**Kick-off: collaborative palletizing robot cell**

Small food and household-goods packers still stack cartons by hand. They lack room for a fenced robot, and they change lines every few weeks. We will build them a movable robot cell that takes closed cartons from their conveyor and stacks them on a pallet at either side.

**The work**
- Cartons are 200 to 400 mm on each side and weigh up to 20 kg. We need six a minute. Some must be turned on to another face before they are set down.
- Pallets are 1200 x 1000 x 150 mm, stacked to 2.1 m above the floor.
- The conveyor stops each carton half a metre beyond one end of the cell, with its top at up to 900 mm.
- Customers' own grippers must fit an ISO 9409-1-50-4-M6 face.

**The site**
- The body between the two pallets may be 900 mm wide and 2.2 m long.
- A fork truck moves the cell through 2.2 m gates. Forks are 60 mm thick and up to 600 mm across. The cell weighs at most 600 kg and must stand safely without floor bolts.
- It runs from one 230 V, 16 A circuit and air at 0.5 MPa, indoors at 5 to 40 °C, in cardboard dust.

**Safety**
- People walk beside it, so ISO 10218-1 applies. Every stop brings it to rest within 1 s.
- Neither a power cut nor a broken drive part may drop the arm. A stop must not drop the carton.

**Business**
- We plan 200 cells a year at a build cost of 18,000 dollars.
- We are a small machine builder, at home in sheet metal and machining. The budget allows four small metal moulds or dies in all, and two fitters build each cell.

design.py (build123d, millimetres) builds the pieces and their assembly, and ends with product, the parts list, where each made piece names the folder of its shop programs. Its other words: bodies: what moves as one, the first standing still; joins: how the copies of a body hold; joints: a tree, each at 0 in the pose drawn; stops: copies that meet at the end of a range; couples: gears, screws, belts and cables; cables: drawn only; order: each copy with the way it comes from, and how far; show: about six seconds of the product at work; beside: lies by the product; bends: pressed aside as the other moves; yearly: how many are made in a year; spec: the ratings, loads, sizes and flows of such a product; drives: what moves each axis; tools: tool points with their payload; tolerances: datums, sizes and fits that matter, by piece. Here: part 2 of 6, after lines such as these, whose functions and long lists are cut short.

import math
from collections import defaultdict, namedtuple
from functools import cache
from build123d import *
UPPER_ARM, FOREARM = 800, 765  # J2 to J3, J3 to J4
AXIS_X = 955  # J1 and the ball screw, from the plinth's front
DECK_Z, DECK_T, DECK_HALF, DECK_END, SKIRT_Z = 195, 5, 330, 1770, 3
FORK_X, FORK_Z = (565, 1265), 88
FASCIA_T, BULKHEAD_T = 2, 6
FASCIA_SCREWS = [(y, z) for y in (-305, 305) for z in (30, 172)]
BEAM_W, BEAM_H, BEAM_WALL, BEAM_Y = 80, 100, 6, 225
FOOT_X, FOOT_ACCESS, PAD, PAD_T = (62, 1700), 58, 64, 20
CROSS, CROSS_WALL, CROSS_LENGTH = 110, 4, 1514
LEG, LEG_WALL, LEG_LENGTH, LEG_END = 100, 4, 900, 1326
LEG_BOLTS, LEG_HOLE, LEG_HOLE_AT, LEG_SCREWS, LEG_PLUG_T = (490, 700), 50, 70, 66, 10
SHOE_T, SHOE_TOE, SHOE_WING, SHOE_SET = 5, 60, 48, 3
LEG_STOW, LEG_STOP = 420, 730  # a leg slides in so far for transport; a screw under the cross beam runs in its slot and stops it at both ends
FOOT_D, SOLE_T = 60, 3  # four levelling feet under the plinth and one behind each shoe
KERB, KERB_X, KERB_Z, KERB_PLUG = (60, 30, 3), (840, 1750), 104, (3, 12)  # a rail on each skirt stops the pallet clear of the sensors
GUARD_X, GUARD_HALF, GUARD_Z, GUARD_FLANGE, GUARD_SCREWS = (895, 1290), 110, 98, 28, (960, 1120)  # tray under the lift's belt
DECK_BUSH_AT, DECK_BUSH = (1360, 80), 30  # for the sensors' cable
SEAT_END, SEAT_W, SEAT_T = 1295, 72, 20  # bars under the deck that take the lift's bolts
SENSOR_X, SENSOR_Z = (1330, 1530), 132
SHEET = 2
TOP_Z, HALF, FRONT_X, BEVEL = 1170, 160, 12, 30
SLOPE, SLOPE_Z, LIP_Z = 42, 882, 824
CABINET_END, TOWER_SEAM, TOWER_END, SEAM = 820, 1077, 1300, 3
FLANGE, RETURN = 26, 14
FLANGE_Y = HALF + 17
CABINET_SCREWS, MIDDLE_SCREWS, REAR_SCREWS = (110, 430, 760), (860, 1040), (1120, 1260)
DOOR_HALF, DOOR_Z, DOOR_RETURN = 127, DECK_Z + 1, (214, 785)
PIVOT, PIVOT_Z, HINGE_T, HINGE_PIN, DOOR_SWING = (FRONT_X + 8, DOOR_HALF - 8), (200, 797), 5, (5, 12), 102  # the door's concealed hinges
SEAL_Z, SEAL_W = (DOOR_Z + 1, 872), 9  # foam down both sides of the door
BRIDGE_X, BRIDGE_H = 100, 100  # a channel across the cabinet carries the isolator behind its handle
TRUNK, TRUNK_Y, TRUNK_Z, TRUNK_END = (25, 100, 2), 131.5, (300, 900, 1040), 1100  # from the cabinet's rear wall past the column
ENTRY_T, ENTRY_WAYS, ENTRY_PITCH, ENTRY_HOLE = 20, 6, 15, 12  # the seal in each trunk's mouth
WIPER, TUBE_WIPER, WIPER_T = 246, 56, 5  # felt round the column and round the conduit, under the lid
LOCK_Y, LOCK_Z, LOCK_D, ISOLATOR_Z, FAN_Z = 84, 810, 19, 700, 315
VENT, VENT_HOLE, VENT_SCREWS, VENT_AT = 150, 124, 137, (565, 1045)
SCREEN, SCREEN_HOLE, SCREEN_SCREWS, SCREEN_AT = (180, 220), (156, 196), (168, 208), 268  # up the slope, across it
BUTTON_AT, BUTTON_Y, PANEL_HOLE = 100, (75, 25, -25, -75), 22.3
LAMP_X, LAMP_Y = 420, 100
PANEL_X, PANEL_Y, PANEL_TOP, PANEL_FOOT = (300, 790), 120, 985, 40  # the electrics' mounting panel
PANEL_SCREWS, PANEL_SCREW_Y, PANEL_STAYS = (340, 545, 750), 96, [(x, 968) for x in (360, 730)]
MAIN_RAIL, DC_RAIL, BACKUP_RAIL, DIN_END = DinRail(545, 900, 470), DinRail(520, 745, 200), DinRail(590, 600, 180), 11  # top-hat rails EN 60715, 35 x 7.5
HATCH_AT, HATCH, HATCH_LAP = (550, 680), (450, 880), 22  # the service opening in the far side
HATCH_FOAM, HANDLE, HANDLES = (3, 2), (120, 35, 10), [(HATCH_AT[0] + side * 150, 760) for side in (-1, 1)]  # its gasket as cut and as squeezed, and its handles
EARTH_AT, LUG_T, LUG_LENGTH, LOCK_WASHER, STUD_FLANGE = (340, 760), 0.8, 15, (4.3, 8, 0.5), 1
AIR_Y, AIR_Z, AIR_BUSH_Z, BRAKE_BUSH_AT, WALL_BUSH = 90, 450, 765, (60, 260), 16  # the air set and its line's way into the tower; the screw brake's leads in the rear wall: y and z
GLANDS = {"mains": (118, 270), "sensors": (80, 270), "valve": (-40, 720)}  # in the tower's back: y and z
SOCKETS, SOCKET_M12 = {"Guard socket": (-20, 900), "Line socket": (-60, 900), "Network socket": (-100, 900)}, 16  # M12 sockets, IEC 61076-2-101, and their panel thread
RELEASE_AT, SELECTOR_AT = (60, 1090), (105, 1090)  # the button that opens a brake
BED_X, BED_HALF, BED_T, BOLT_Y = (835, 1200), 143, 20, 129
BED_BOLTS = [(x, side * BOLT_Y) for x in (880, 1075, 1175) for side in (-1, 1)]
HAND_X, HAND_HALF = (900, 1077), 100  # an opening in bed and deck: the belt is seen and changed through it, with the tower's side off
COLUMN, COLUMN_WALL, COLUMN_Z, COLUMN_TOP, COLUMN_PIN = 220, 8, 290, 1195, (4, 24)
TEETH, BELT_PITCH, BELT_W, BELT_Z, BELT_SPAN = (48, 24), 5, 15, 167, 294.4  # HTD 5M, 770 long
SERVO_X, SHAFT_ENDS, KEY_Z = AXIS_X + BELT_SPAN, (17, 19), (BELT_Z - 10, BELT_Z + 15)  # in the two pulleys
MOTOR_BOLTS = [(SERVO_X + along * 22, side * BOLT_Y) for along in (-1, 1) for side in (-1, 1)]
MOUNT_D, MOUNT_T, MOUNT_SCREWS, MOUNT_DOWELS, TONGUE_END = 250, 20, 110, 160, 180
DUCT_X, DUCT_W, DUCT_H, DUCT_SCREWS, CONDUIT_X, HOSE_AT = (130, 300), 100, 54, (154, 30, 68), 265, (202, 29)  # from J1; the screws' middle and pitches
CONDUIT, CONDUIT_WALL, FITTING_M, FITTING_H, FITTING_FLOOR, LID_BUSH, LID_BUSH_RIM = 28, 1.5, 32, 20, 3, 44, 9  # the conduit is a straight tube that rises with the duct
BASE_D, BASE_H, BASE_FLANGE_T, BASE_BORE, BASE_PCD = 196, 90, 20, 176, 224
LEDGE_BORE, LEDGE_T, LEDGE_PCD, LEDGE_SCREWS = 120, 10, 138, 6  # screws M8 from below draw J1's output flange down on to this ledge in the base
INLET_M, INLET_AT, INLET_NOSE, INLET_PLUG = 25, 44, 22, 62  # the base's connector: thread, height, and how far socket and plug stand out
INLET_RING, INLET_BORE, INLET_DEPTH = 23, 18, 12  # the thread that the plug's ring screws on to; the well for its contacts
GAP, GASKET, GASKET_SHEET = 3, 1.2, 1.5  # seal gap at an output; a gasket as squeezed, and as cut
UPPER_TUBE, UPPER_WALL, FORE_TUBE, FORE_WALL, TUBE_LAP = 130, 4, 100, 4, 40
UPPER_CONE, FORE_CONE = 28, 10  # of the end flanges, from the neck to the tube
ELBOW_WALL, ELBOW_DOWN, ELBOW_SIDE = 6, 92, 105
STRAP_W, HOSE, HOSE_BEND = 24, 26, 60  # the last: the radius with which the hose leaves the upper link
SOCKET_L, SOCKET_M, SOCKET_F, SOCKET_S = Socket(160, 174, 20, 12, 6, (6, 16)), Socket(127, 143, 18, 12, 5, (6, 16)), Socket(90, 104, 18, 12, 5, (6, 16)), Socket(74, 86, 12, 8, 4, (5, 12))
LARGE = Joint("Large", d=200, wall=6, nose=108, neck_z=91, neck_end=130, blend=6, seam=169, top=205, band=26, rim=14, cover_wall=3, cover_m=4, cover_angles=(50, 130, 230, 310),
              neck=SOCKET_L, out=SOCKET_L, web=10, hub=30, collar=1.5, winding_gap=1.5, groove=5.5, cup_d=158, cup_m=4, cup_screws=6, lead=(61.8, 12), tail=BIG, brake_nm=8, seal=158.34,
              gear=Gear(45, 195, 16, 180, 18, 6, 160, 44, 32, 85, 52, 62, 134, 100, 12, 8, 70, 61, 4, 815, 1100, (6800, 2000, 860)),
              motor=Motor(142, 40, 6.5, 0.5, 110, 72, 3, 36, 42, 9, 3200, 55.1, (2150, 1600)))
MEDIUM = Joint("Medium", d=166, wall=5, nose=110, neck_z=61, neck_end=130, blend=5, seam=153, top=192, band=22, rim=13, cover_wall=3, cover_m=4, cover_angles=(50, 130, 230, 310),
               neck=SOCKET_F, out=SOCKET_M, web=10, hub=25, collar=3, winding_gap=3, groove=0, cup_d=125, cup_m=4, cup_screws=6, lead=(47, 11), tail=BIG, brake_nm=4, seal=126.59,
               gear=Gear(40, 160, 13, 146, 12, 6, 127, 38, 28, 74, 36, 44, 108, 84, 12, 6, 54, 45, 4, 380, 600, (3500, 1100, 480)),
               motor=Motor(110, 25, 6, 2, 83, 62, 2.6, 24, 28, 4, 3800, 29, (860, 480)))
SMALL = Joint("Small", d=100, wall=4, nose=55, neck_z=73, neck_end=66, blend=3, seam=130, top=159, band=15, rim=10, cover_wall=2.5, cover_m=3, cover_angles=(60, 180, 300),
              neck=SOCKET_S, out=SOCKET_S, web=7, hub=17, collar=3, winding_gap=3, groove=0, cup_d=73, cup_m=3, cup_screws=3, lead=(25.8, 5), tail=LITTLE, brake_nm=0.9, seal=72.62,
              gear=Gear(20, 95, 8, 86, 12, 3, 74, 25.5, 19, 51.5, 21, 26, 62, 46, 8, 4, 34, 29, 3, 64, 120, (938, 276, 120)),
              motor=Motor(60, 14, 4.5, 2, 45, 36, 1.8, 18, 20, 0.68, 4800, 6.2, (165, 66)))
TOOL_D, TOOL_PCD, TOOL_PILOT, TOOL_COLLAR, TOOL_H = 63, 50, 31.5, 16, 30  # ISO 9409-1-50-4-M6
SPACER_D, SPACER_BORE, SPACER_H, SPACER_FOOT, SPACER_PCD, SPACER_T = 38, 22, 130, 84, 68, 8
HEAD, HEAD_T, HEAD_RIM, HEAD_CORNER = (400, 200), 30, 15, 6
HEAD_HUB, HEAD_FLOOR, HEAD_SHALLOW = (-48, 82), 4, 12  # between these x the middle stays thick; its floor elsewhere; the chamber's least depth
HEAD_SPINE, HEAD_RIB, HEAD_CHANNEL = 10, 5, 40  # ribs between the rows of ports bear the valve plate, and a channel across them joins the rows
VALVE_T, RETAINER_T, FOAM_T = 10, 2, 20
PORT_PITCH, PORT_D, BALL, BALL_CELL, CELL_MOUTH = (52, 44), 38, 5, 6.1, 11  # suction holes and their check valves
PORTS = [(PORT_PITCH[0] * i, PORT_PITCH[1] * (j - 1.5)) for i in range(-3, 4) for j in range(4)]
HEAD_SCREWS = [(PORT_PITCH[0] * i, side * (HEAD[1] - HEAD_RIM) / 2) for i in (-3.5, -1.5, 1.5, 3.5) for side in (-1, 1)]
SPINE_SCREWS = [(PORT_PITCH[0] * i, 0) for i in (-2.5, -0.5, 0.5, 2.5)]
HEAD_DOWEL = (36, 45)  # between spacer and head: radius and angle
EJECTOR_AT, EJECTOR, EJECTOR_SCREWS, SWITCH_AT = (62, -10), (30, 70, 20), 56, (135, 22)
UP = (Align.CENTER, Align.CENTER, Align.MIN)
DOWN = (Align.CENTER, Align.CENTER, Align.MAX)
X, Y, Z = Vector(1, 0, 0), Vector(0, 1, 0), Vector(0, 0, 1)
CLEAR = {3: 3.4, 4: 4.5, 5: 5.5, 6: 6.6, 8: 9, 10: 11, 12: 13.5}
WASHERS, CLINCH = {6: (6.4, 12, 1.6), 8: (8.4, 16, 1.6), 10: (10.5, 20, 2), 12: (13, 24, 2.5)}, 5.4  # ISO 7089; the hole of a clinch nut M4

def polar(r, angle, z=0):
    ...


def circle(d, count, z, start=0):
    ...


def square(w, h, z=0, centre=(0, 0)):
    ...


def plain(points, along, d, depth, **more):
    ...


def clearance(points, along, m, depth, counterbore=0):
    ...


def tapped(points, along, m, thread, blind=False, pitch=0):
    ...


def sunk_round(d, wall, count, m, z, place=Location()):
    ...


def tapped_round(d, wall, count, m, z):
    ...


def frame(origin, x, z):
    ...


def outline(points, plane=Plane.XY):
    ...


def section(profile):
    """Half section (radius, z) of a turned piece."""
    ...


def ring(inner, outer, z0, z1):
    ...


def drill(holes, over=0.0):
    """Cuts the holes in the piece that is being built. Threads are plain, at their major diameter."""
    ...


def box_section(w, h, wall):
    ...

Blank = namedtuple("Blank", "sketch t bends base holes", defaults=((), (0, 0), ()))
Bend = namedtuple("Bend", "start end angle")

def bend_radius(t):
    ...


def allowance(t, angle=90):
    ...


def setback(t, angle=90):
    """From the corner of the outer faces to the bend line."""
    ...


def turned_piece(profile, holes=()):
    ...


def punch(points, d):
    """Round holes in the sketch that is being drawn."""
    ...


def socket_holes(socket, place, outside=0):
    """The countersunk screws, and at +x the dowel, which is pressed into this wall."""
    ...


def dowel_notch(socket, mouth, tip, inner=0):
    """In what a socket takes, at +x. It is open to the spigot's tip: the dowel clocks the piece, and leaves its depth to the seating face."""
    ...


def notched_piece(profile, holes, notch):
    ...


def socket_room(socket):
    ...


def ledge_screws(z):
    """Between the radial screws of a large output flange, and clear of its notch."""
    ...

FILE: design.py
# ================================================================ base, links and elbow
def arm_base():
    socket, top, ledge = SOCKET_L, BASE_H, BASE_H - SOCKET_L.depth
    profile = [(BASE_BORE / 2, 0, 1), (MOUNT_D / 2, 0, 1), (MOUNT_D / 2, BASE_FLANGE_T, 1), (BASE_D / 2 + 2, BASE_FLANGE_T), (BASE_D / 2, BASE_FLANGE_T + 2), (BASE_D / 2, top, 1), (socket.d / 2, top, 0.8), (socket.d / 2, ledge),
               (LEDGE_BORE / 2, ledge, 0.5), (LEDGE_BORE / 2, ledge - LEDGE_T), (socket.d / 2, ledge - LEDGE_T), (BASE_BORE / 2, ledge - 14)]
    *_, dowel = socket_holes(socket, Pos(0, 0, top), BASE_D)
    return profile, (clearance(circle(BASE_PCD, 4, 0, 45), Z, 12, BASE_FLANGE_T) + plain(circle(BASE_PCD, 2, 0, 90), Z, 8.02, BASE_FLANGE_T, ream=True)
                     + clearance(ledge_screws(ledge), -Z, 8, LEDGE_T) + [dowel] + tapped([(BASE_D / 2, 0, INLET_AT)], -X, INLET_M, (BASE_D - BASE_BORE) / 2 + 1.5, pitch=1.5))


def make_arm_base():
    return turned_piece(*arm_base())


def make_base_socket():
    """z = 0 on the base's wall; its key takes the plug one way only."""
    r, nose, floor = INLET_M / 2, INLET_RING / 2, INLET_NOSE - INLET_DEPTH
    with BuildPart() as socket:
        with BuildSketch():
            RegularPolygon(r + 2.5, 6, major_radius=False)
        extrude(amount=5)
        revolve(section([(0, -10), (r, -10, 0.8), (r, 0), (nose, 0), (nose, INLET_NOSE, 0.6), (INLET_BORE / 2, INLET_NOSE, 0.5), (INLET_BORE / 2, floor), (0, floor)]), Axis.Z)
        with Locations((INLET_BORE / 2, 0, floor)):
            Box(2, 3, INLET_DEPTH - 2, align=UP)
    return socket.part


def make_base_plug():
    """Its ring turns on its body. They are drawn as one"""
    r, insert, floor = INLET_M / 2, INLET_BORE / 2 - 0.1, INLET_NOSE - INLET_DEPTH
    with BuildPart() as plug:
        revolve(section([(INLET_RING / 2, floor, 0.5), (r + 2.5, floor, 1), (r + 2.5, 30, 1), (r, 30), (r, INLET_PLUG, 3), (0, INLET_PLUG), (0, floor + 1), (insert, floor + 1, 0.5), (insert, INLET_NOSE), (INLET_RING / 2, INLET_NOSE)]), Axis.Z)
        with Locations((insert, 0, floor)):
            Box(2.2, 3.2, INLET_DEPTH - 1, align=UP, mode=Mode.SUBTRACT)
    return plug.part


LinkEnd = namedtuple("LinkEnd", "socket tube wall cone screws")  # z = 0 on the neck's face, z into the tube
UPPER_END, FORE_ROOT, FORE_END = LinkEnd(SOCKET_L, UPPER_TUBE, UPPER_WALL, UPPER_CONE, 8), LinkEnd(SOCKET_F, FORE_TUBE, FORE_WALL, FORE_CONE, 6), LinkEnd(SOCKET_S, FORE_TUBE, FORE_WALL, FORE_CONE, 6)
UPPER_LENGTH = UPPER_ARM - LARGE.neck_end - ELBOW_DOWN - 2 * UPPER_CONE
FORE_LENGTH = FOREARM - MEDIUM.neck_end - SMALL.neck_end - 2 * FORE_CONE


def link_flange(end):
    socket = end.socket
    pilot, lap = socket.d / 2 - 0.02, end.tube / 2 - end.wall - 0.15
    wide, narrow = pilot - 1.5 * socket.m - 1, lap - 8
    bore, tip = min(wide, narrow), 0.5 - socket.depth  # it seats on its shoulder, clear of the socket's floor
    mouth = [(max(wide, bore), tip, 0.5)]
    inside = ([(narrow, end.cone + TUBE_LAP, 0.5), (narrow, end.cone + 2), (bore, end.cone - 3)] if narrow > bore else [(bore, end.cone + TUBE_LAP, 0.5)]) + ([(bore, end.cone - 6), (wide, 0)] if wide > bore else [])
    collar = [(socket.outside / 2, 0, 0.4), (socket.outside / 2, 8)] if socket.outside > end.tube else [(socket.outside / 2, 0), (end.tube / 2, 7)]
    profile = mouth + [(pilot, tip, 0.8), (pilot, 0), *collar, (end.tube / 2, end.cone), (lap, end.cone), (lap, end.cone + TUBE_LAP, 1)] + inside
    wall, middle = pilot - wide + 1, -socket.depth / 2
    return profile, tapped_round(socket.d, wall, socket.screws, socket.m, middle) + tapped_round(2 * lap, 8, end.screws, 5, end.cone + TUBE_LAP / 2)


def link_notch(end):
    """Right through the spigot's wall."""
    return dowel_notch(end.socket, 0, 0.5 - end.socket.depth, end.socket.d / 2 - 1.5 * end.socket.m - 2)


def make_link_flange(end):
    return notched_piece(*link_flange(end), link_notch(end))


def tube_holes(end, length):
    return [h for z in (TUBE_LAP / 2, length - TUBE_LAP / 2) for h in sunk_round(end.tube, end.wall, end.screws, 5, z)]


def make_link_tube(end, length):
    with BuildPart() as tube:
        revolve(ring(end.tube - 2 * end.wall, end.tube, 0, length), Axis.Z)
        drill(tube_holes(end, length))
    return tube.part


ELBOW_FOOT, ELBOW_NECK = frame((0, 0, -ELBOW_DOWN), -X, -Z), frame((ELBOW_SIDE, 0, 0), Z, X)  # its two mouths, z outward


def elbow_solid(r, side_r, past):
    with BuildPart() as elbow:
        with BuildSketch(Plane.XZ):
            with BuildLine():
                Polyline((0, r), (0, -ELBOW_DOWN - past), (-r, -ELBOW_DOWN - past), (-r, 0))
                RadiusArc((-r, 0), (0, r), r)
            make_face()
        revolve(axis=Axis.Z)
        with BuildSketch(Plane(ELBOW_NECK).offset(past)):
            Circle(side_r)
        extrude(amount=-ELBOW_SIDE - past)
        fillet(elbow.edges(Select.NEW), 6)
    return elbow.part


def elbow_outside():
    return elbow_solid(SOCKET_L.outside / 2, SOCKET_M.outside / 2, 8)


def elbow_room():
    """What the sand core leaves free, with 3 mm of stock in both seats."""
    r = SOCKET_L.outside / 2 - ELBOW_WALL
    with BuildPart() as room:
        add(elbow_solid(r, SOCKET_M.d / 2 - 3, 45))
        revolve(ELBOW_FOOT * section([(SOCKET_L.d / 2 - 3, 46), (r + 1, 46), (r + 1, -SOCKET_L.depth - 12), (SOCKET_L.d / 2 - 3, -SOCKET_L.depth - 5)]), Axis.Z, mode=Mode.SUBTRACT)
    return room.part


def elbow_holes():
    return socket_holes(SOCKET_L, ELBOW_FOOT) + socket_holes(SOCKET_M, ELBOW_NECK)


def make_elbow():
    with BuildPart() as elbow:
        add(elbow_outside())
        for mouth in (ELBOW_FOOT, ELBOW_NECK):
            split(bisect_by=Plane(mouth), keep=Keep.BOTTOM)
        add(elbow_room(), mode=Mode.SUBTRACT)
        for mouth, socket in ((ELBOW_FOOT, SOCKET_L), (ELBOW_NECK, SOCKET_M)):
            revolve(mouth * socket_room(socket), mouth.z_axis, mode=Mode.SUBTRACT)
        drill(elbow_holes())
    return elbow.part


def hose_offset(tube):
    return (tube + HOSE) / 2 + 0.5


def make_strap(tube):
    """Hook-and-loop band round a link and the hose, which lies at +x."""
    with BuildPart() as strap:
        for grow, mode in ((1.5, Mode.ADD), (0, Mode.SUBTRACT)):
            r, small, reach = tube / 2 + grow, HOSE / 2 + 0.5 + grow, hose_offset(tube)
            angle = math.degrees(math.acos((r - small) / reach))
            a, b = polar(r, angle), polar(small, angle) + X * reach
            with BuildSketch():
                with BuildLine():
                    ThreePointArc(a, (-r, 0), (a.X, -a.Y))
                    Line((a.X, -a.Y), (b.X, -b.Y))
                    ThreePointArc((b.X, -b.Y), (reach + small, 0), b)
                    Line(b, a)
                make_face()
            extrude(amount=STRAP_W / 2, both=True, mode=mode)
    return strap.part


# ================================================================ tool flange and suction head
def tool_flange():
    """z = 0 on the wrist's seal, z toward the tool. Its face is ISO 9409-1-50-4-M6."""
    socket, wall = SOCKET_S, TOOL_H - SOCKET_S.depth
    profile = [(socket.d / 2, 0, 0.6), (socket.outside / 2, 0, 0.4), (socket.outside / 2, TOOL_COLLAR, 1.5), (TOOL_D / 2, TOOL_COLLAR), (TOOL_D / 2, TOOL_H, 0.5), (TOOL_PILOT / 2, TOOL_H, 0.5), (TOOL_PILOT / 2, TOOL_H - 6),
               (8, TOOL_H - 6), (8, socket.depth), (socket.d / 2, socket.depth)]
    return profile, tapped(circle(TOOL_PCD, 4, TOOL_H, 45), -Z, 6, 12, blind=True) + plain([(TOOL_PCD / 2, 0, TOOL_H)], -Z, 6.02, wall, ream=True) + socket_holes(socket, frame((0, 0, 0), X, -Z))


def make_tool_flange():
    return turned_piece(*tool_flange())


def tool_spacer():
    foot, r = SPACER_H - SPACER_T, SPACER_D / 2
    profile = [(SPACER_BORE / 2, -5, 0.5), (TOOL_PILOT / 2 - 0.02, -5, 0.5), (TOOL_PILOT / 2 - 0.02, 0), (TOOL_D / 2, 0, 0.5), (TOOL_D / 2, SPACER_T), (r, SPACER_T), (r, foot), (SPACER_FOOT / 2, foot, 0.5), (SPACER_FOOT / 2, SPACER_H, 0.5), (SPACER_BORE / 2, SPACER_H, 0.5)]
    return profile, (clearance(circle(TOOL_PCD, 4, 0, 45), Z, 6, SPACER_T) + plain([(TOOL_PCD / 2, 0, 0)], Z, 5.98, SPACER_T, ream=True) + clearance(circle(SPACER_PCD, 4, SPACER_H), -Z, 6, SPACER_T)
                     + plain(circle(TOOL_PCD, 4, SPACER_H, 45), -Z, 9, SPACER_T) + plain([(r, 0, foot - 22)], -X, 12, r - SPACER_BORE / 2 + 2.5)  # for the driver, and for the plug of the switch's lead
                     + plain([polar(HEAD_DOWEL[0], -HEAD_DOWEL[1], SPACER_H)], -Z, 5.98, SPACER_T, ream=True))


def make_tool_spacer():
    return turned_piece(*tool_spacer())


def head_rows():
    """The four rows of the vacuum chamber: middle y and width."""
    spans = (HEAD_SPINE / 2, PORT_PITCH[1] - HEAD_RIB / 2), (PORT_PITCH[1] + HEAD_RIB / 2, HEAD[1] / 2 - HEAD_RIM)
    return [(side * (a + b) / 2, b - a) for a, b in spans for side in (-1, 1)]


def head_pockets():
    """From below: centre x and y, length, width, the depth at which it starts, and its depth. The inner rows are shallower where the spacer, the ejector and the switch are screwed on."""
    length, (left, right), deep, rows = HEAD[0] - 2 * HEAD_RIM, HEAD_HUB, HEAD_T - HEAD_FLOOR, head_rows()
    ends = ((left - length / 2) / 2, length / 2 + left, deep), ((right + length / 2) / 2, length / 2 - right, HEAD_T - 8)
    return [*((0, y, length, width, 0, depth) for (y, width), depth in zip(rows, (HEAD_SHALLOW, HEAD_SHALLOW, deep, deep))),
            *((x, y, long, width, HEAD_SHALLOW, depth) for y, width in rows[:2] for x, long, depth in ends), (EJECTOR_AT[0], 0, HEAD_CHANNEL, HEAD[1] - 2 * HEAD_RIM - 10, 0, HEAD_SHALLOW)]


def head_holes():
    top = lambda points: [(p[0], p[1], HEAD_T) for p in points]
    ejector = [(EJECTOR_AT[0], EJECTOR_AT[1] + side * EJECTOR_SCREWS / 2) for side in (-1, 1)]
    return (tapped([(x, y, 0) for x, y in HEAD_SCREWS + SPINE_SCREWS], Z, 4, 10, blind=True) + tapped(circle(SPACER_PCD, 4, HEAD_T), -Z, 6, 12, blind=True) + tapped(top(ejector), -Z, 4, 10, blind=True)
            + plain(top([EJECTOR_AT]), -Z, 14, HEAD_T - HEAD_SHALLOW) + tapped(top([SWITCH_AT]), -Z, 10, 8, pitch=1) + plain([polar(*HEAD_DOWEL, HEAD_T)], -Z, 6.02, 9, blind=True, ream=True))


def make_suction_body():
    with BuildPart() as body:
        with BuildSketch():
            RectangleRounded(*HEAD, HEAD_CORNER)
        extrude(amount=HEAD_T)
        for x, y, length, width, _, depth in head_pockets():
            with BuildSketch():
                with Locations((x, y)):
                    RectangleRounded(length, width, 10)
            extrude(amount=depth, mode=Mode.SUBTRACT)
        drill(head_holes())
    return body.part


def head_layer(screw_hole):
    with BuildSketch() as layer:
        RectangleRounded(*HEAD, HEAD_CORNER)
        if screw_hole:
            punch(HEAD_SCREWS + SPINE_SCREWS, screw_hole)
    return layer.sketch


def blank_head_gasket():
    with BuildSketch() as gasket:
        add(head_layer(CLEAR[4]))
        for y, width in head_rows():
            with Locations((0, y)):
                RectangleRounded(HEAD[0] - 2 * HEAD_RIM, width, 10, mode=Mode.SUBTRACT)
    return Blank(gasket.sketch, GASKET_SHEET)


def blank_cell_gasket():
    """Seals each ball's cell from its neighbours, on the carton's side of the balls."""
    with BuildSketch() as gasket:
        add(head_layer(CLEAR[4]))
        punch(PORTS, CELL_MOUTH)
    return Blank(gasket.sketch, GASKET_SHEET)


def blank_valve_plate():
    """Each ball lies in a cell whose drill point is its seat: where no carton covers the port, the draught lifts it there.
    About 5 l/min lift a ball, and the ejector draws 7 through each port with all of them open."""
    below = [(x, y, 0) for x, y in PORTS]
    return Blank(head_layer(0), VALVE_T, holes=plain(below, Z, BALL_CELL, BALL + 1, blind=True) + plain(below, Z, 3, VALVE_T) + clearance([(x, y, 0) for x, y in HEAD_SCREWS + SPINE_SCREWS], Z, 4, VALVE_T))


def make_valve_plate():
    blank = blank_valve_plate()
    with BuildPart() as plate:
        extrude(blank.sketch, VALVE_T)
        drill([h for h in blank.holes if h.blind])
        drill([h for h in blank.holes if not h.blind])
    return plate.part


def blank_ball_retainer():
    with BuildSketch() as sheet:
        add(head_layer(CLEAR[4]))
        with Locations(*PORTS):
            SlotOverall(10, 2.5, mode=Mode.SUBTRACT)
    return Blank(sheet.sketch, RETAINER_T)


def blank_foam_pad():
    with BuildSketch() as foam:
        add(head_layer(0))
        with Locations(*[(x, math.copysign(HEAD[1] / 2, y)) for x, y in HEAD_SCREWS]):  # clear of the screws' heads
            SlotOverall(2 * HEAD_RIM - 3, 14, rotation=90, mode=Mode.SUBTRACT)
        punch(SPINE_SCREWS, 16)
        punch(PORTS, PORT_D)
    return Blank(foam.sketch, FOAM_T)


def make_ejector():
    """Its vacuum port is underneath, air comes in at +x and leaves through the silencer at -x."""
    with BuildPart() as ejector:
        Box(*EJECTOR, align=UP)
        chamfer(ejector.edges().filter_by(Axis.Y).group_by(Axis.Z)[-1], 2)
        drill(clearance([(0, side * EJECTOR_SCREWS / 2, EJECTOR[2]) for side in (-1, 1)], -Z, 4, EJECTOR[2], counterbore=4.5) + plain([(0, 0, 0)], Z, 14, 12))
        drill(plain([(EJECTOR[0] / 2, 10, 10)], -X, 10.2, 12) + plain([(-EJECTOR[0] / 2, -10, 10)], X, 10, 12))
    return ejector.part


def make_vacuum_switch():
    return turned_piece([(1.5, -7), (5, -7, 0.5), (5, 0), (8, 0), (8, 12, 1), (5, 12), (5, 18, 1), (0, 18), (0, 0), (1.5, 0)])


# ================================================================ plinth and legs
BEAM_Z = DECK_Z - DECK_T - BEAM_H  # underside of the long beams
BEAM_X, SEAT_Z, GUARD_SCREW_Y = FASCIA_T + BULKHEAD_T, DECK_Z - DECK_T - SEAT_T, GUARD_HALF + 16
LEG_X, LEG_Z = DECK_END + CROSS / 2, DECK_Z - CROSS_WALL - LEG / 2
FLANGE_SCREWS = [(x, side * FLANGE_Y) for x in CABINET_SCREWS + MIDDLE_SCREWS + REAR_SCREWS for side in (-1, 1)]
FEET = [(x, side * BEAM_Y) for x in FOOT_X for side in (-1, 1)]


def hand_opening():
    with BuildSketch() as opening:
        with Locations((sum(HAND_X) / 2, 0)):
            RectangleRounded(HAND_X[1] - HAND_X[0], 2 * HAND_HALF, 15)
    return opening.sketch


def blank_deck():
    """Its top face lies on z = 0, and its y is the plinth's -y."""
    line = DECK_HALF - setback(DECK_T)
    flat = lambda z: line + DECK_Z - z - setback(DECK_T)
    with BuildSketch() as deck:
        with Locations((FASCIA_T, 0)):
            Rectangle(DECK_END - FASCIA_T, 2 * flat(SKIRT_Z), align=(Align.MIN, Align.CENTER))
        with Locations(*[(sum(FORK_X) / 2, side * flat(0)) for side in (-1, 1)]):
            RectangleRounded(FORK_X[1] - FORK_X[0], 2 * FORK_Z, 3, mode=Mode.SUBTRACT)
        with Locations(((AXIS_X + SERVO_X) / 2 - 10, 0)):  # for the lift's belt
            SlotCenterToCenter(BELT_SPAN + 10, 110, mode=Mode.SUBTRACT)
        add(hand_opening(), mode=Mode.SUBTRACT)
        punch(FEET, FOOT_ACCESS)
        punch(BED_BOLTS, 15)
        punch(MOTOR_BOLTS, 11)
        punch([(x, side * flat(SENSOR_Z)) for x in SENSOR_X for side in (-1, 1)], 18.5)
        punch([(DECK_BUSH_AT[0], -DECK_BUSH_AT[1])], DECK_BUSH)
    holes = tapped([(x, y, 0) for x, y in FLANGE_SCREWS + [(x, PANEL_SCREW_Y) for x in PANEL_SCREWS]], Z, 5, DECK_T)
    return Blank(deck.sketch, DECK_T, [Bend((FASCIA_T, side * line), (DECK_END, side * line), 90) for side in (-1, 1)], (400, 0), holes)


def beam_holes():
    return [h for x in FOOT_X for h in plain([(x - BEAM_X, 0, BEAM_H / 2)], -Z, 50, BEAM_WALL) + plain([(x - BEAM_X, 0, -BEAM_H / 2)], Z, 20, BEAM_WALL)]


def box_beam(w, h, wall, length, holes):
    """Along x, from 0."""
    with BuildPart() as beam:
        extrude(Plane.YZ * box_section(w, h, wall), length)
        drill(holes)
    return beam.part


def make_plinth_beam():
    return box_beam(BEAM_W, BEAM_H, BEAM_WALL, DECK_END - BEAM_X, beam_holes())


def cross_beam_holes():
    """For the legs' screws, drawn out and stowed, and underneath for their stops."""
    along = lambda places, z: [(CROSS_LENGTH / 2 + side * y, 0, z) for y in places for side in (-1, 1)]
    return clearance(along([y - back for y in LEG_BOLTS for back in (0, LEG_STOW)], CROSS / 2), -Z, 10, CROSS_WALL) + clearance(along([LEG_STOP], -CROSS / 2), Z, 10, CROSS_WALL)


def make_cross_beam():
    return box_beam(CROSS, CROSS, CROSS_WALL, CROSS_LENGTH, cross_beam_holes())


def box_tube(size, length):
    with BuildPart() as tube:
        extrude(Plane.YZ * box_section(*size), length)
    return tube.part


def make_pallet_rail():
    return box_tube(KERB, KERB_X[1] - KERB_X[0])


def make_tube_plug():
    """Its head lies before the tube's end, at x = 0."""
    (w, h, wall), (head, shank) = KERB, KERB_PLUG
    with BuildPart() as plug:
        with BuildSketch(Plane.YZ):
            RectangleRounded(w, h, 2 * wall)
        extrude(amount=-head)
        with BuildSketch(Plane.YZ):
            RectangleRounded(w - 2 * wall, h - 2 * wall, wall)
            RectangleRounded(w - 4 * wall, h - 4 * wall, 1, mode=Mode.SUBTRACT)
        extrude(amount=shank)
    return plug.part


LEG_ROOT = LEG_END - LEG_LENGTH
LEG_SLOT = (LEG_STOP - LEG_ROOT, LEG_STOP - LEG_ROOT + LEG_STOW)


def leg_holes():
    foot = LEG_LENGTH - LEG_HOLE_AT
    return (clearance([(y - LEG_ROOT, 0, LEG / 2) for y in LEG_BOLTS], -Z, 10, LEG_WALL) + plain([(foot, 0, LEG / 2)], -Z, LEG_HOLE, LEG_WALL) + plain([(foot, 0, -LEG / 2)], Z, 20, LEG_WALL)
            + clearance([(LEG_SLOT[0], 0, -LEG / 2)], Z, 10, LEG_WALL))

def make_leg():
    with BuildPart() as leg:
        add(box_beam(LEG, LEG, LEG_WALL, LEG_LENGTH - LEG_PLUG_T, leg_holes()))
        with BuildSketch(Plane.XY.offset(-LEG / 2)):
            with Locations((sum(LEG_SLOT) / 2, 0)):
                SlotCenterToCenter(LEG_STOW, CLEAR[10])
        extrude(amount=LEG_WALL, mode=Mode.SUBTRACT)
    return leg.part


def blank_leg_end_plate():
    with BuildSketch() as plug:
        RectangleRounded(LEG, LEG, 2 * LEG_WALL)
    return Blank(plug.sketch, LEG_PLUG_T, holes=tapped(square(LEG_SCREWS, LEG_SCREWS), Z, 8, LEG_PLUG_T))


def blank_leg_shoe():
    """y is the height above the floor; the toe folds outward, the wings fold back under the leg."""
    t, half = SHOE_T, allowance(SHOE_T) / 2
    toe, wing = setback(t), LEG / 2 - setback(t)
    low, high = toe + 14, LEG_Z - LEG / 2 - 8
    with BuildSketch() as shoe:
        with Locations((0, toe - (SHOE_TOE - setback(t)))):
            RectangleRounded(LEG, LEG_Z + LEG / 2 + SHOE_TOE - 2 * toe, 5, align=(Align.CENTER, Align.MIN))
        with Locations((0, (low + high) / 2)):
            RectangleRounded(2 * (wing + SHOE_WING - setback(t)), high - low, 3)
        with Locations(*[(side * LEG / 2, y) for side in (-1, 1) for y in (low - t / 2, high + t / 2)]):  # reliefs
            SlotCenterToCenter(2 * (LEG / 2 - wing + half), t, mode=Mode.SUBTRACT)
        with Locations(*square(LEG_SCREWS, LEG_SCREWS, centre=(0, LEG_Z))):
            SlotCenterToCenter(2 * SHOE_SET, CLEAR[8], rotation=90, mode=Mode.SUBTRACT)
        punch([(0, 2 * toe - SHOE_TOE + 18)], CLEAR[12])  # for a floor anchor, where one is wanted
    return Blank(shoe.sketch, t, [Bend((-LEG / 2, toe), (LEG / 2, toe), 90)] + [Bend((side * wing, low), (side * wing, high), -90) for side in (-1, 1)], (0, LEG_Z))


def blank_bulkhead():
    half, top = DECK_HALF - DECK_T, DECK_Z - DECK_T
    with BuildSketch() as plate:
        add(outline([(-half, SKIRT_Z + 5), (half, SKIRT_Z + 5), (half, top, 6), (-half, top, 6)]))
        with Locations((0, 95)):
            RectangleRounded(300, 110, 20, mode=Mode.SUBTRACT)
    return Blank(plate.sketch, BULKHEAD_T, holes=tapped([(y, z, 0) for y, z in FASCIA_SCREWS], Z, 5, BULKHEAD_T))


def blank_fascia():
    with BuildSketch() as plate:
        with Locations((0, SKIRT_Z)):
            RectangleRounded(2 * DECK_HALF, DECK_Z - SKIRT_Z, 4, align=(Align.CENTER, Align.MIN))
        punch(FASCIA_SCREWS, CLEAR[5] + 0.5)
    return Blank(plate.sketch, FASCIA_T)


def blank_foot_pad():
    with BuildSketch() as pad:
        RectangleRounded(PAD, PAD - 14, 5)
    return Blank(pad.sketch, PAD_T, holes=tapped([(0, 0, 0)], Z, 16, PAD_T))


def blank_seat_bar():
    """y = 0 lies against the long beam."""
    edge = BEAM_Y - BEAM_W / 2
    with BuildSketch() as bar:
        add(outline([(BED_X[0], 0), (SEAT_END, 0), (SEAT_END, -SEAT_W, 5), (BED_X[0], -SEAT_W, 5)]))
        with Locations(*[(x, 0) for x in MIDDLE_SCREWS + REAR_SCREWS]):  # clear of the covers' screws
            SlotOverall(40, 20, rotation=90, mode=Mode.SUBTRACT)
    holes = (tapped([(x, y - edge, 0) for x, y in BED_BOLTS if y > 0], Z, 12, SEAT_T) + tapped([(x, y - edge, 0) for x, y in MOTOR_BOLTS if y > 0], Z, 8, SEAT_T)
             + tapped([(x, GUARD_SCREW_Y - edge, 0) for x in GUARD_SCREWS], Z, 6, SEAT_T))
    return Blank(bar.sketch, SEAT_T, holes=holes)


def blank_belt_guard():
    """A tray that hangs under the seat bars; its ends reach up to the deck. Its underside lies on z = 0."""
    left, right, line = GUARD_X[0] + BACK, GUARD_X[1] - BACK, GUARD_HALF - BACK
    brim = line + SEAT_Z - GUARD_Z - 2 * BACK
    edge, inner, start, stop, rise = brim + GUARD_FLANGE - BACK, line - HALF_BEND - 1, left + HALF_BEND + 1, right - HALF_BEND - 1, DECK_Z - DECK_T - 2 - GUARD_Z - BACK
    ears = (GUARD_SCREWS[0] - 25, GUARD_SCREWS[1] + 25)
    half = [(left - rise, inner, 3), (start, inner), (start, brim - HALF_BEND - 1), (ears[0], brim - HALF_BEND - 1), (ears[0], edge, 4), (ears[1], edge, 4), (ears[1], brim - HALF_BEND - 1), (stop, brim - HALF_BEND - 1), (stop, inner), (right + rise, inner, 3)]
    with BuildSketch() as tray:
        add(outline(half + [(p[0], -p[1], *p[2:]) for p in half[::-1]]))
        punch([(x, side * (brim + GUARD_SCREW_Y - GUARD_HALF + SHEET - BACK)) for x in GUARD_SCREWS for side in (-1, 1)], 7.5)
        with Locations(*[(x, math.copysign(edge, y)) for x, y in BED_BOLTS if ears[0] < x < ears[1]]):  # clear of the bed's bolts
            RectangleRounded(20, 30, 3, mode=Mode.SUBTRACT)
    bends = ([Bend((ears[0], side * brim), (ears[1], side * brim), -90) for side in (-1, 1)] + [Bend((start, side * line), (stop, side * line), 90) for side in (-1, 1)]
             + [Bend((x, -inner), (x, inner), 90) for x in (left, right)])
    return Blank(tray.sketch, SHEET, bends, (GUARD_SCREWS[0], 0))


def make_levelling_foot():
    """z = 0 on the floor. A key reaches its socket through the deck or the leg."""
    with BuildPart() as foot:
        revolve(section([(0, SOLE_T), (FOOT_D / 2, SOLE_T), (FOOT_D / 2, 9), (14, 22), (11, 26), (8, 26), (8, 115, 1), (0, 115)]), Axis.Z)
        with BuildSketch(Plane.XY.offset(26)):
            RegularPolygon(12, 6, major_radius=False)
        extrude(amount=9)
        with BuildSketch(Plane.XY.offset(115)):
            RegularPolygon(4, 6, major_radius=False)
        extrude(amount=-8, mode=Mode.SUBTRACT)
    return foot.part


def make_foot_sole():
    return turned_piece([(0, 0), (FOOT_D / 2, 0, 0.5), (FOOT_D / 2, SOLE_T), (0, SOLE_T)])


# ================================================================ cabinet and tower covers
BACK, HALF_BEND = setback(SHEET), allowance(SHEET) / 2
WALL_Z = DECK_Z + SHEET + bend_radius(SHEET)  # where a wall leaves the bend of its foot flange
FOOT_LINE = DECK_Z + BACK
FOOT_EDGE = FOOT_LINE - (FLANGE - BACK)
FOOT_HOLE = FOOT_LINE - (FLANGE_Y - HALF + SHEET - BACK)
EAVE = TOP_Z - SHEET
RIDGE_X = FRONT_X + SHEET + (TOP_Z - SLOPE_Z) / math.tan(math.radians(SLOPE))
SLOPE_LENGTH = (TOP_Z - SLOPE_Z) / math.sin(math.radians(SLOPE))
ON_SLOPE = frame((FRONT_X + SHEET, 0, SLOPE_Z), polar(1, SLOPE).X * X + polar(1, SLOPE).Y * Z, polar(1, SLOPE).X * Z - polar(1, SLOPE).Y * X)  # x up the slope, z outward


def under_slope(x):
    return SLOPE_Z + (x - FRONT_X - SHEET) * math.tan(math.radians(SLOPE)) - SHEET / math.cos(math.radians(SLOPE))


HATCH_SCREWS = [(HATCH_AT[0] + side * (HATCH[0] + HATCH_LAP) / 2, HATCH_AT[1] + k * (HATCH[1] - 40) / 3) for side in (-1, 1) for k in (-1.5, -0.5, 0.5, 1.5)]


def handle_screws(z=0):
    return [Vector(x, y + side * HANDLE[0] / 2, z) for x, y in HANDLES for side in (-1, 1)]


def blank_service_hatch():
    """Its two top holes are keyholes: it hangs on their screws while the others go in."""
    with BuildSketch() as hatch:
        with Locations(HATCH_AT):
            RectangleRounded(HATCH[0] + 2 * HATCH_LAP, HATCH[1] + HATCH_LAP, 8)
        for x, y in HATCH_SCREWS:
            if y == HATCH_SCREWS[-1][1]:
                with Locations((x, y - 5)):
                    SlotCenterToCenter(10, CLEAR[4], rotation=90, mode=Mode.SUBTRACT)
                punch([(x, y - 10)], 9)
            else:
                punch([(x, y)], 5.5)
        punch(handle_screws(), CLEAR[5])
    return Blank(hatch.sketch, SHEET)


def blank_hatch_gasket():
    with BuildSketch() as gasket:
        with Locations(HATCH_AT):
            RectangleRounded(HATCH[0] + 2 * HATCH_LAP, HATCH[1] + HATCH_LAP, 8)
            RectangleRounded(*HATCH, 15, mode=Mode.SUBTRACT)
        punch(HATCH_SCREWS, 5.5)
    return Blank(gasket.sketch, HATCH_FOAM[0])


def handle_holes():
    return tapped([(0, side * HANDLE[0] / 2, 0) for side in (-1, 1)], Z, 5, 12)


def make_handle():
    span, height, d = HANDLE
    with BuildPart() as handle:
        with BuildLine(Plane.YZ):
            FilletPolyline((-span / 2, 0), (-span / 2, height), (span / 2, height), (span / 2, 0), radius=1.5 * d)
        with BuildSketch():
            with Locations((0, -span / 2)):
                Circle(d / 2)
        sweep()
        drill(handle_holes())
    return handle.part


WALL_X, WALL_ROOM = CABINET_END - 2 * SHEET, 1.6  # it hangs clear of the deck, so that the cabinet stands on its own flanges


def blank_rear_wall():
    """Shuts the electrics off from the lift. x is the plinth's y, y the height."""
    half = HALF - 2 * SHEET - 1
    with BuildSketch() as wall:
        add(outline([(-half, DECK_Z + WALL_ROOM), (half, DECK_Z + WALL_ROOM), (half, EAVE), (-half, EAVE)]))
        with Locations(*[(TRUNK_Y, z) for z in TRUNK_Z]):
            RectangleRounded(TRUNK[0] + 0.4, TRUNK[1] + 0.4, 2 * TRUNK[2], mode=Mode.SUBTRACT)
        punch([BRAKE_BUSH_AT], WALL_BUSH)
        punch([(RESISTOR.x + y, RESISTOR.z + z) for z, y in unit_screws(RESISTOR)], CLINCH)
    return Blank(wall.sketch, SHEET)


def make_cable_trunk():
    return box_tube(TRUNK, TRUNK_END - WALL_X)


def entry_way(k):
    return (k - (ENTRY_WAYS - 1) / 2) * ENTRY_PITCH


def make_entry_seal():
    """A membrane in each way closes round its cable. They are drawn open"""
    w, h, wall = TRUNK
    with BuildPart() as seal:
        with BuildSketch(Plane.YZ):
            RectangleRounded(w - 2 * wall + 2, h - 2 * wall + 2, wall + 1)
            punch([(0, entry_way(k)) for k in range(ENTRY_WAYS)], ENTRY_HOLE)
        extrude(amount=ENTRY_T)
    return seal.part


def blank_isolator_bridge():
    """x is the plinth's y; the isolator sits on its outer face, z = 0."""
    half, line = HALF - SHEET, BRIDGE_H / 2 - BACK
    with BuildSketch() as bridge:
        Rectangle(2 * half, 2 * (line + RETURN - BACK))
        punch([(-x, y) for x, y in unit_screws(SWITCH_UNIT)], CLINCH)
    return Blank(bridge.sketch, SHEET, [Bend((-half, side * line), (half, side * line), 90) for side in (-1, 1)])


def on_bevel(x):
    """The inner face of the cabinet's far bevel."""
    return x - FRONT_X + HALF - BEVEL - SHEET * math.sqrt(2)


def blank_hinge_bracket():
    """The pivot lies on the origin. It reaches round the door's edge to the bevel."""
    foot = lambda x: (x, on_bevel(PIVOT[0] + x) - PIVOT[1])
    with BuildSketch() as bracket:
        add(outline([(-5, -5, 2.5), (20, -5, 5), foot(20), foot(13), (13, 2.5), (2, 5), (-5, 5, 2.5)]))
    return Blank(bracket.sketch, HINGE_T, holes=plain([(0, 0, 0)], Z, HINGE_PIN[0] - 0.02, HINGE_T, ream=True))


def blank_hinge_lug():
    back = FRONT_X + SHEET - PIVOT[0]
    with BuildSketch() as lug:
        add(outline([(back, -18), (back + 3, -18), (5, -3), (5, 5, 2.5), (back, 5)]))
    return Blank(lug.sketch, HINGE_T, holes=plain([(0, 0, 0)], Z, HINGE_PIN[0] + 0.2, HINGE_T))


def make_door_seal():
    """As it is stuck to the far bevel; the door's edge presses it in by 2."""
    near, far = FRONT_X + SHEET, FRONT_X + SHEET + SEAL_W
    with BuildPart() as seal:
        extrude(outline([(near, DOOR_HALF - 2), (far, DOOR_HALF - 2), (far, on_bevel(far)), (near, on_bevel(near))]), (SEAL_Z[1] - SEAL_Z[0]) / 2, both=True)
    return seal.part


def blank_column_wiper():
    with BuildSketch() as felt:
        RectangleRounded(WIPER, WIPER, 10)
        RectangleRounded(COLUMN - 0.6, COLUMN - 0.6, 2 * COLUMN_WALL, mode=Mode.SUBTRACT)
    return Blank(felt.sketch, WIPER_T)


def blank_conduit_wiper():
    with BuildSketch() as felt:
        Circle(TUBE_WIPER / 2)
        punch([(0, 0)], CONDUIT - 0.6)
    return Blank(felt.sketch, WIPER_T)


def blank_cabinet_side(near):
    """x along the cabinet, y the height, its outer face on z = 0. The two sides are mirror images; the near one has the vent, the far one the service opening."""
    t, hand = SHEET, -1 if near else 1
    corner, half = FRONT_X + BEVEL, allowance(t, 45) / 2
    bevel, rear = corner + setback(t, 45), CABINET_END - BACK
    front, back = bevel - (BEVEL * math.sqrt(2) - setback(t, 45)), rear + RETURN - BACK
    shoulder, ridge = under_slope(corner), RIDGE_X + t * math.tan(math.radians(SLOPE / 2))
    start, end = bevel + half + 4, rear - HALF_BEND - 4
    corners = [(front, WALL_Z), (start, WALL_Z), (start, FOOT_EDGE, 4), (end, FOOT_EDGE, 4), (end, WALL_Z), (back, WALL_Z), (back, EAVE), (ridge, EAVE), (bevel + half + 1, under_slope(bevel + half + 1)),
               (bevel + half + 1, shoulder - 2), (bevel - half - 1, shoulder - 2), (front, under_slope(FRONT_X) - 0.5)]
    with BuildSketch() as side:
        add(outline([(hand * p[0], *p[1:]) for p in corners]))
        punch([(hand * x, FOOT_HOLE) for x in CABINET_SCREWS], 7)
        if near:
            with Locations((-VENT_AT[0], VENT_AT[1])):
                Rectangle(VENT_HOLE + 1, VENT_HOLE + 1, mode=Mode.SUBTRACT)
            punch(square(VENT_SCREWS, VENT_SCREWS, centre=(-VENT_AT[0], VENT_AT[1])), CLEAR[4])
        else:
            with Locations(HATCH_AT):
                RectangleRounded(*HATCH, 15, mode=Mode.SUBTRACT)
            punch(HATCH_SCREWS, CLINCH)
    bends = [Bend((hand * bevel, WALL_Z), (hand * bevel, shoulder - 2), 45), Bend((hand * rear, WALL_Z), (hand * rear, EAVE), 90), Bend((hand * start, FOOT_LINE), (hand * end, FOOT_LINE), -90)]
    return Blank(side.sketch, t, bends, (hand * 200, 600))


def blank_cabinet_roof():
    """Top, sloping desk and the lip behind the door; its outer face lies on z = 0."""
    t, turn = SHEET, 90 - SLOPE
    ridge = RIDGE_X + setback(t, SLOPE)
    desk = lambda up: ridge - (SLOPE_LENGTH - up - setback(t, SLOPE))
    brow, lip = desk(setback(t, turn)), PIVOT[1] - 5
    edge, bevel = brow - (SLOPE_Z - LIP_Z - setback(t, turn)), desk((BEVEL - t) / math.cos(math.radians(SLOPE)))
    root = brow + allowance(t, turn) / 2 + 1
    half = [(CABINET_END, HALF), (bevel, HALF), (root, HALF - BEVEL + 4), (root, lip), (edge, lip, 3)]
    with BuildSketch() as roof:
        add(outline(half + [(p[0], -p[1], *p[2:]) for p in half[::-1]]))
        with Locations((desk(SCREEN_AT), 0)):
            Rectangle(SCREEN_HOLE[0] + 1, SCREEN_HOLE[1] + 1, mode=Mode.SUBTRACT)
        punch(square(*SCREEN_SCREWS, centre=(desk(SCREEN_AT), 0)), CLEAR[3])
        punch([(desk(BUTTON_AT), y) for y in BUTTON_Y] + [(LAMP_X, side * LAMP_Y) for side in (-1, 1)], PANEL_HOLE)
    return Blank(roof.sketch, t, [Bend((brow, -lip), (brow, lip), turn), Bend((ridge, -HALF), (ridge, HALF), SLOPE)], (600, 0))


def blank_door():
    """Its edges are turned back between the hinges. y is the height, its outer face lies on z = 0."""
    line, (low, top) = DOOR_HALF - BACK, DOOR_RETURN
    edge, flat = line + RETURN - BACK, line - HALF_BEND - 1
    half = [(DOOR_HALF, DOOR_Z, 1), (DOOR_HALF, low - 3), (flat, low - 3), (flat, low), (edge, low), (edge, top), (flat, top), (flat, top + 3), (DOOR_HALF, top + 3), (DOOR_HALF, SLOPE_Z - 2, 1)]
    with BuildSketch() as door:
        add(outline(half + [(-p[0], *p[1:]) for p in half[::-1]]))
        with Locations((0, FAN_Z)):
            Rectangle(VENT_HOLE + 1, VENT_HOLE + 1, mode=Mode.SUBTRACT)
        punch(square(VENT_SCREWS, VENT_SCREWS, centre=(0, FAN_Z)), CLEAR[4])
        punch([(side * LOCK_Y, LOCK_Z) for side in (-1, 1)], LOCK_D + 0.3)
        punch([(0, ISOLATOR_Z)], PANEL_HOLE)
    return Blank(door.sketch, SHEET, [Bend((side * line, low), (side * line, top), 90) for side in (-1, 1)], (0, 600))


EAVE_LINE = EAVE - BACK
EAVE_EDGE, LID_SCREW_Y = EAVE_LINE + FLANGE - BACK, HALF - 17
EAVE_HOLE = EAVE_LINE + HALF - LID_SCREW_Y - BACK
MIDDLE_X, MIDDLE_HALF = (TOWER_SEAM + CABINET_END + SEAM) / 2, (TOWER_SEAM - CABINET_END - SEAM) / 2


def blank_tower_side():
    """x = 0 at its middle, y the height."""
    half, offset = MIDDLE_HALF, (MIDDLE_SCREWS[1] - MIDDLE_SCREWS[0]) / 2
    with BuildSketch() as side:
        add(outline([(-half, FOOT_EDGE, 4), (half, FOOT_EDGE, 4), (half, EAVE_EDGE, 4), (-half, EAVE_EDGE, 4)]))
        punch([(x, FOOT_HOLE) for x in (-offset, offset)], 7)
        punch([(x, EAVE_HOLE) for x in (-offset, offset)], CLINCH)
    return Blank(side.sketch, SHEET, [Bend((-half, FOOT_LINE), (half, FOOT_LINE), -90), Bend((-half, EAVE_LINE), (half, EAVE_LINE), 90)], (0, 600))


Unit = namedtuple("Unit", "x z w h depth")  # a case on a wall: its middle across and up, its width, height and depth
VALVE = Unit(20, 600, 67, 35, 22)  # outside on the tower's back, away from the electrics
VALVE_SCREWS, VALVE_PORT, VALVE_EXHAUST, PUSH_IN_H = [(side * 11, -13) for side in (-1, 1)], 11.25, 19.5, 24
G_QUARTER, G_EIGHTH = (13.16, 1.337), (9.73, 0.907)  # ISO 228
AIR_SCREWS, AIR_BUSH_AT = [(AIR_Y + side * 16, AIR_Z + 50) for side in (-1, 1)], (VALVE.x + VALVE_PORT, AIR_BUSH_Z)
BACK_NUTS = AIR_SCREWS + [(VALVE.x + y, VALVE.z + z) for y, z in VALVE_SCREWS]


def blank_tower_back():
    """A channel round the tower's rear; x is the plinth's -y, y the height, the rear face lies on z = 0."""
    line = HALF - BACK
    flat = lambda x: line + TOWER_END - x - BACK
    edge, start = flat(TOWER_SEAM + SEAM), line + HALF_BEND + 4
    half = [(start, WALL_Z), (start, FOOT_EDGE, 4), (edge, FOOT_EDGE, 4), (edge, EAVE_EDGE, 4), (start, EAVE_EDGE, 4), (start, EAVE_LINE - HALF_BEND)]
    with BuildSketch() as back:
        add(outline(half + [(-p[0], *p[1:]) for p in half[::-1]]))
        punch([(side * flat(x), FOOT_HOLE) for x in REAR_SCREWS for side in (-1, 1)], 7)
        for places, d in ((GLANDS.values(), 20.5), (SOCKETS.values(), SOCKET_M12 + 0.2), ((RELEASE_AT, SELECTOR_AT), PANEL_HOLE), ([AIR_BUSH_AT], WALL_BUSH)):
            punch([(-y, z) for y, z in places], d)
        punch([(side * flat(x), EAVE_HOLE) for x in REAR_SCREWS for side in (-1, 1)] + [(-y, z) for y, z in BACK_NUTS], CLINCH)
    bends = [Bend((side * start, y), (side * edge, y), angle) for y, angle in ((EAVE_LINE, 90), (FOOT_LINE, -90)) for side in (-1, 1)] + [Bend((side * line, WALL_Z), (side * line, EAVE_LINE - HALF_BEND), 90) for side in (-1, 1)]
    return Blank(back.sketch, SHEET, bends, (0, 600))


LID_SCREWS = [(x, side * LID_SCREW_Y) for x in MIDDLE_SCREWS + REAR_SCREWS for side in (-1, 1)]


def blank_tower_lid():
    with BuildSketch() as lid:
        add(outline([(CABINET_END + SEAM, -HALF), (TOWER_END, -HALF, 2), (TOWER_END, HALF, 2), (CABINET_END + SEAM, HALF)]))
        with Locations((AXIS_X, 0)):
            RectangleRounded(COLUMN + 8, COLUMN + 8, 2 * COLUMN_WALL, mode=Mode.SUBTRACT)
        punch([(AXIS_X + CONDUIT_X, 0)], LID_BUSH)
        punch(LID_SCREWS, 5.5)
    return Blank(lid.sketch, SHEET)


# The electrics on the mounting panel
SUPPLY, CONTROLLER, SERVO_DRIVE = Unit(400, 460, 178, 278, 63.5), Unit(640, 400, 240, 170, 62), Unit(725, 670, 70, 180, 165)
SWITCH_UNIT = Unit(0, ISOLATOR_Z, 50, 60, 55)  # on its bridge
RESISTOR = Unit(-35, 1040, 60, 187, 30)  # the 48 V bus's braking resistor lies across the rear wall, above the other units and level with the air outlet
DIN_ROWS = {MAIN_RAIL: ("Terminal strip", "Circuit breaker", "Contactor", "Contactor", "Safety relay", "Control supply", "PLC"), DC_RAIL: ("Safe rail fuse", "DC contactor", "DC contactor", "Logic rail fuse"),
            BACKUP_RAIL: ("Backup supply", "Logic converter")}
DIN_WIDTHS = {"Terminal strip": 48, "Circuit breaker": 36, "Contactor": 45, "Safety relay": 45, "Control supply": 63, "PLC": 110, "DC contactor": 55, "Safe rail fuse": 18, "Logic rail fuse": 18, "Backup supply": 88, "Logic converter": 32}
DIN_DEPTHS = {"Terminal strip": 45, "Circuit breaker": 75, "Contactor": 90, "Safety relay": 110, "Control supply": 115, "PLC": 80, "DC contactor": 110, "Safe rail fuse": 65, "Logic rail fuse": 65, "Backup supply": 125, "Logic converter": 102}


def unit_screws(unit):
    return [(side * (unit.w / 2 - 10), side * (unit.h / 2 + 7)) for side in (-1, 1)]


def din_seats(rail):
    return [(side * (rail.length / 2 - DIN_END), 0, 1) for side in (-1, 1)]


PANEL_NUTS = [*((unit.x - x, unit.z + z) for unit in (SUPPLY, CONTROLLER, SERVO_DRIVE) for x, z in unit_screws(unit)),
              *((rail.x + x, rail.z) for rail in DIN_ROWS for x, *_ in din_seats(rail)), EARTH_AT]


def blank_mounting_panel():
    """x is the cabinet's -x, y the height; the units sit on its face z = SHEET, toward the service opening."""
    (x0, x1), t = PANEL_X, SHEET
    left, right, reach = BACK - x1, -BACK - x0, 24 - BACK
    start, end = left + HALF_BEND + 3, right - HALF_BEND - 3
    with BuildSketch() as panel:
        add(outline([(left - reach, WALL_Z), (start, WALL_Z), (start, FOOT_LINE - PANEL_FOOT + BACK, 4), (end, FOOT_LINE - PANEL_FOOT + BACK, 4), (end, WALL_Z), (right + reach, WALL_Z), (right + reach, PANEL_TOP), (left - reach, PANEL_TOP)]))
        punch([(-x, FOOT_LINE - (PANEL_Y + t - PANEL_SCREW_Y - BACK)) for x in PANEL_SCREWS], 7)
        punch([(-x, z) for x, z in PANEL_NUTS], CLINCH)
        punch([(-x, z) for x, z in PANEL_STAYS], 7)
    return Blank(panel.sketch, t, [Bend((x, WALL_Z), (x, PANEL_TOP), -90) for x in (left, right)] + [Bend((start, FOOT_LINE), (end, FOOT_LINE), 90)], (-MAIN_RAIL.x, 600))


def make_panel_unit(unit):
    with BuildPart() as case:
        Box(unit.w, unit.h, unit.depth, align=UP)
        chamfer(case.edges().group_by(Axis.Z)[-1], 2)
        Box(unit.w, unit.h + 28, 3, align=UP)
        drill(clearance([(x, y, 3) for x, y in unit_screws(unit)], -Z, 4, 3))
        with Locations((0, 0, unit.depth)), GridLocations(0, unit.h / 10, 1, 6):  # cooling slots
            Box(0.6 * unit.w, 3, 4, mode=Mode.SUBTRACT)
    return case.part


def valve_ports():
    """Outlets A and B at +y; the supply and the two exhausts at -y."""
    y, z = VALVE.h / 2, VALVE.depth / 2
    return (tapped([(side * VALVE_PORT, y, z) for side in (1, -1)], -Y, G_QUARTER[0], 10, pitch=G_QUARTER[1]) + tapped([(0, -y, z)], Y, G_QUARTER[0], 10, pitch=G_QUARTER[1])
            + tapped([(side * VALVE_EXHAUST, -y, z) for side in (-1, 1)], Y, G_EIGHTH[0], 10, pitch=G_EIGHTH[1]))


def make_vacuum_valve():
    with BuildPart() as valve:
        Box(VALVE.w, VALVE.h, VALVE.depth, align=UP)
        with Locations((0, 0, VALVE.depth / 2)):
            Box(VALVE.w + 28, VALVE.h - 1, VALVE.depth - 1)  # pilot blocks
            with Locations((0, 15, 0)), GridLocations(VALVE.w + 57, 0, 2, 1):  # coils and their plugs
                Box(29, 55, VALVE.depth - 1)
            with Locations((0, 31.5, 0)), GridLocations(VALVE.w + 94, 0, 2, 1):
                Cylinder(8, 8, rotation=(0, 90, 0))
        drill(valve_ports() + plain([(x, y, 0) for x, y in VALVE_SCREWS], Z, 4.3, VALVE.depth))
    return valve.part


def make_push_in_fitting():
    with BuildPart() as fitting:
        revolve(section([(3.75, -7), (G_QUARTER[0] / 2, -7, 0.8), (G_QUARTER[0] / 2, 0), (8.4, 0), (8.4, 21, 0.6), (7, 21), (7, PUSH_IN_H), (5.1, PUSH_IN_H), (5.1, 3), (3.75, 3)]), Axis.Z)
        with BuildSketch():
            RegularPolygon(8.5, 6, major_radius=False)
            Circle(6, mode=Mode.SUBTRACT)
        extrude(amount=5.5)
    return fitting.part


def make_port_plug():
    with BuildPart() as plug:
        revolve(section([(0, -7), (G_QUARTER[0] / 2, -7, 0.8), (G_QUARTER[0] / 2, 0), (9, 0), (9, 3), (0, 3)]), Axis.Z)
        socket_key(6, 3, 6)
    return plug.part


def make_silencer():
    with BuildPart() as silencer:
        revolve(section([(2.5, -6), (G_EIGHTH[0] / 2, -6, 0.6), (G_EIGHTH[0] / 2, 0), (5.5, 0), (5.5, 4), (4, 22, 1), (0, 22), (0, 19), (2.5, 19)]), Axis.Z)
        with BuildSketch():
            RegularPolygon(6.5, 6, major_radius=False)
            Circle(4, mode=Mode.SUBTRACT)
        extrude(amount=4)
    return silencer.part


def make_din_rail(size):
    with BuildPart() as rail:
        half = [(13.5, 0), (13.5, 6.5), (17.5, 6.5), (17.5, 7.5), (12.5, 7.5), (12.5, 1)]
        extrude(outline(half + [(-y, z) for y, z in half[::-1]], Plane.YZ), size.length / 2, both=True)
        drill(clearance(din_seats(size), -Z, 4, 1))
    return rail.part


def make_din_unit(name):
    """Its sprung foot grips both lips of the rail."""
    depth = DIN_DEPTHS[name]
    half = [(17.5, 7.5), (17.5, 6.5), (16, 6.5), (16, 4), (45, 4), (45, 0.7 * depth), (23, 0.7 * depth), (23, depth)]
    with BuildPart() as unit:
        extrude(outline(half + [(-y, z) for y, z in half[::-1]], Plane.YZ), DIN_WIDTHS[name] / 2, both=True)
        with Locations((0, 0, 0.7 * depth)), GridLocations(11, 70, DIN_WIDTHS[name] // 11, 2):  # screw terminals
            Cylinder(2.5, 8, mode=Mode.SUBTRACT)
    return unit.part


# Panel parts: z = 0 on the panel's outer face, the body behind it
def make_vent(fan):
    depth = 62 if fan else 22
    with BuildPart() as vent:
        Box(VENT, VENT, 8, align=UP)
        chamfer(vent.edges().group_by(Axis.Z)[-1], 3)
        Box(VENT_HOLE, VENT_HOLE, depth, align=DOWN)
        with Locations((0, 0, 4)), GridLocations(0, 9, 1, 13):  # louvres
            Box(VENT_HOLE - 4, 4, 16, rotation=(35, 0, 0), mode=Mode.SUBTRACT)
        Box(VENT_HOLE - 4, VENT_HOLE - 4, 14, align=DOWN, mode=Mode.SUBTRACT)  # for the filter mat
        with Locations((0, 0, -1)):
            Cylinder(VENT_HOLE / 2 - 4, depth, align=DOWN, mode=Mode.SUBTRACT)
        if fan:
            with Locations((0, 0, 14 - depth)):
                Cylinder(22, 26)
                with PolarLocations(38, 7):
                    Box(42, 22, 2, rotation=(35, 0, 0))
        drill(vent_holes())
    return vent.part


def vent_holes():
    return tapped(square(VENT_SCREWS, VENT_SCREWS), Z, 4, 7)


def screen_holes():
    return tapped(square(*SCREEN_SCREWS), Z, 3, 5)


def make_touch_screen():
    with BuildPart() as screen:
        Box(*SCREEN, 6, align=UP)
        chamfer(screen.edges().group_by(Axis.Z)[-1], 1.5)
        Box(*SCREEN_HOLE, 38, align=DOWN)
        with Locations((0, 0, 6)):
            Box(SCREEN[0] - 30, SCREEN[1] - 26, 2, mode=Mode.SUBTRACT)
        drill(screen_holes())
    return screen.part


def make_stop_button():
    return turned_piece([(0, -48), (10, -48), (10, -16), (11, -16), (11, 0), (15, 0), (15, 8), (9, 10), (9, 20), (20, 20), (20, 29, 4), (0, 32)])


def make_push_button():
    return turned_piece([(0, -34), (9, -34), (9, -16), (11, -16), (11, 0), (14, 0), (14, 3, 1), (10, 3), (10, 2), (0, 2)])


def make_selector():
    with BuildPart() as switch:
        revolve(section([(0, -34), (9, -34), (9, -16), (11, -16), (11, 0), (15, 0), (15, 8, 1), (0, 8)]), Axis.Z)
        with BuildSketch(Plane.XY.offset(8)):
            SlotOverall(28, 8, rotation=90)
        extrude(amount=16, taper=4)
    return switch.part


def make_panel_socket():
    r = SOCKET_M12 / 2
    return turned_piece([(0, -15), (r, -15, 0.5), (r, 0), (r + 2, 0), (r + 2, 4, 0.5), (r - 0.5, 4), (r - 0.5, 13, 0.5), (6, 13), (6, 5), (0, 5)])


def make_lamp_base():
    return turned_piece([(0, -18), (11, -18), (11, 0), (27, 0), (27, 22, 1), (0, 22)])


def make_lamp_dome():
    with BuildPart() as dome:
        with Locations((0, 0, 22)):
            Cylinder(25, 20, align=UP)
        fillet(dome.edges().sort_by(Axis.Z)[-1], 17)
    return dome.part


def make_isolator():
    """Its square shaft reaches into the handle on the door, which opens only with the switch off."""
    with BuildPart() as switch:
        add(make_panel_unit(SWITCH_UNIT))
        Box(6, 6, BRIDGE_X - FRONT_X - 10, align=UP)
    return switch.part
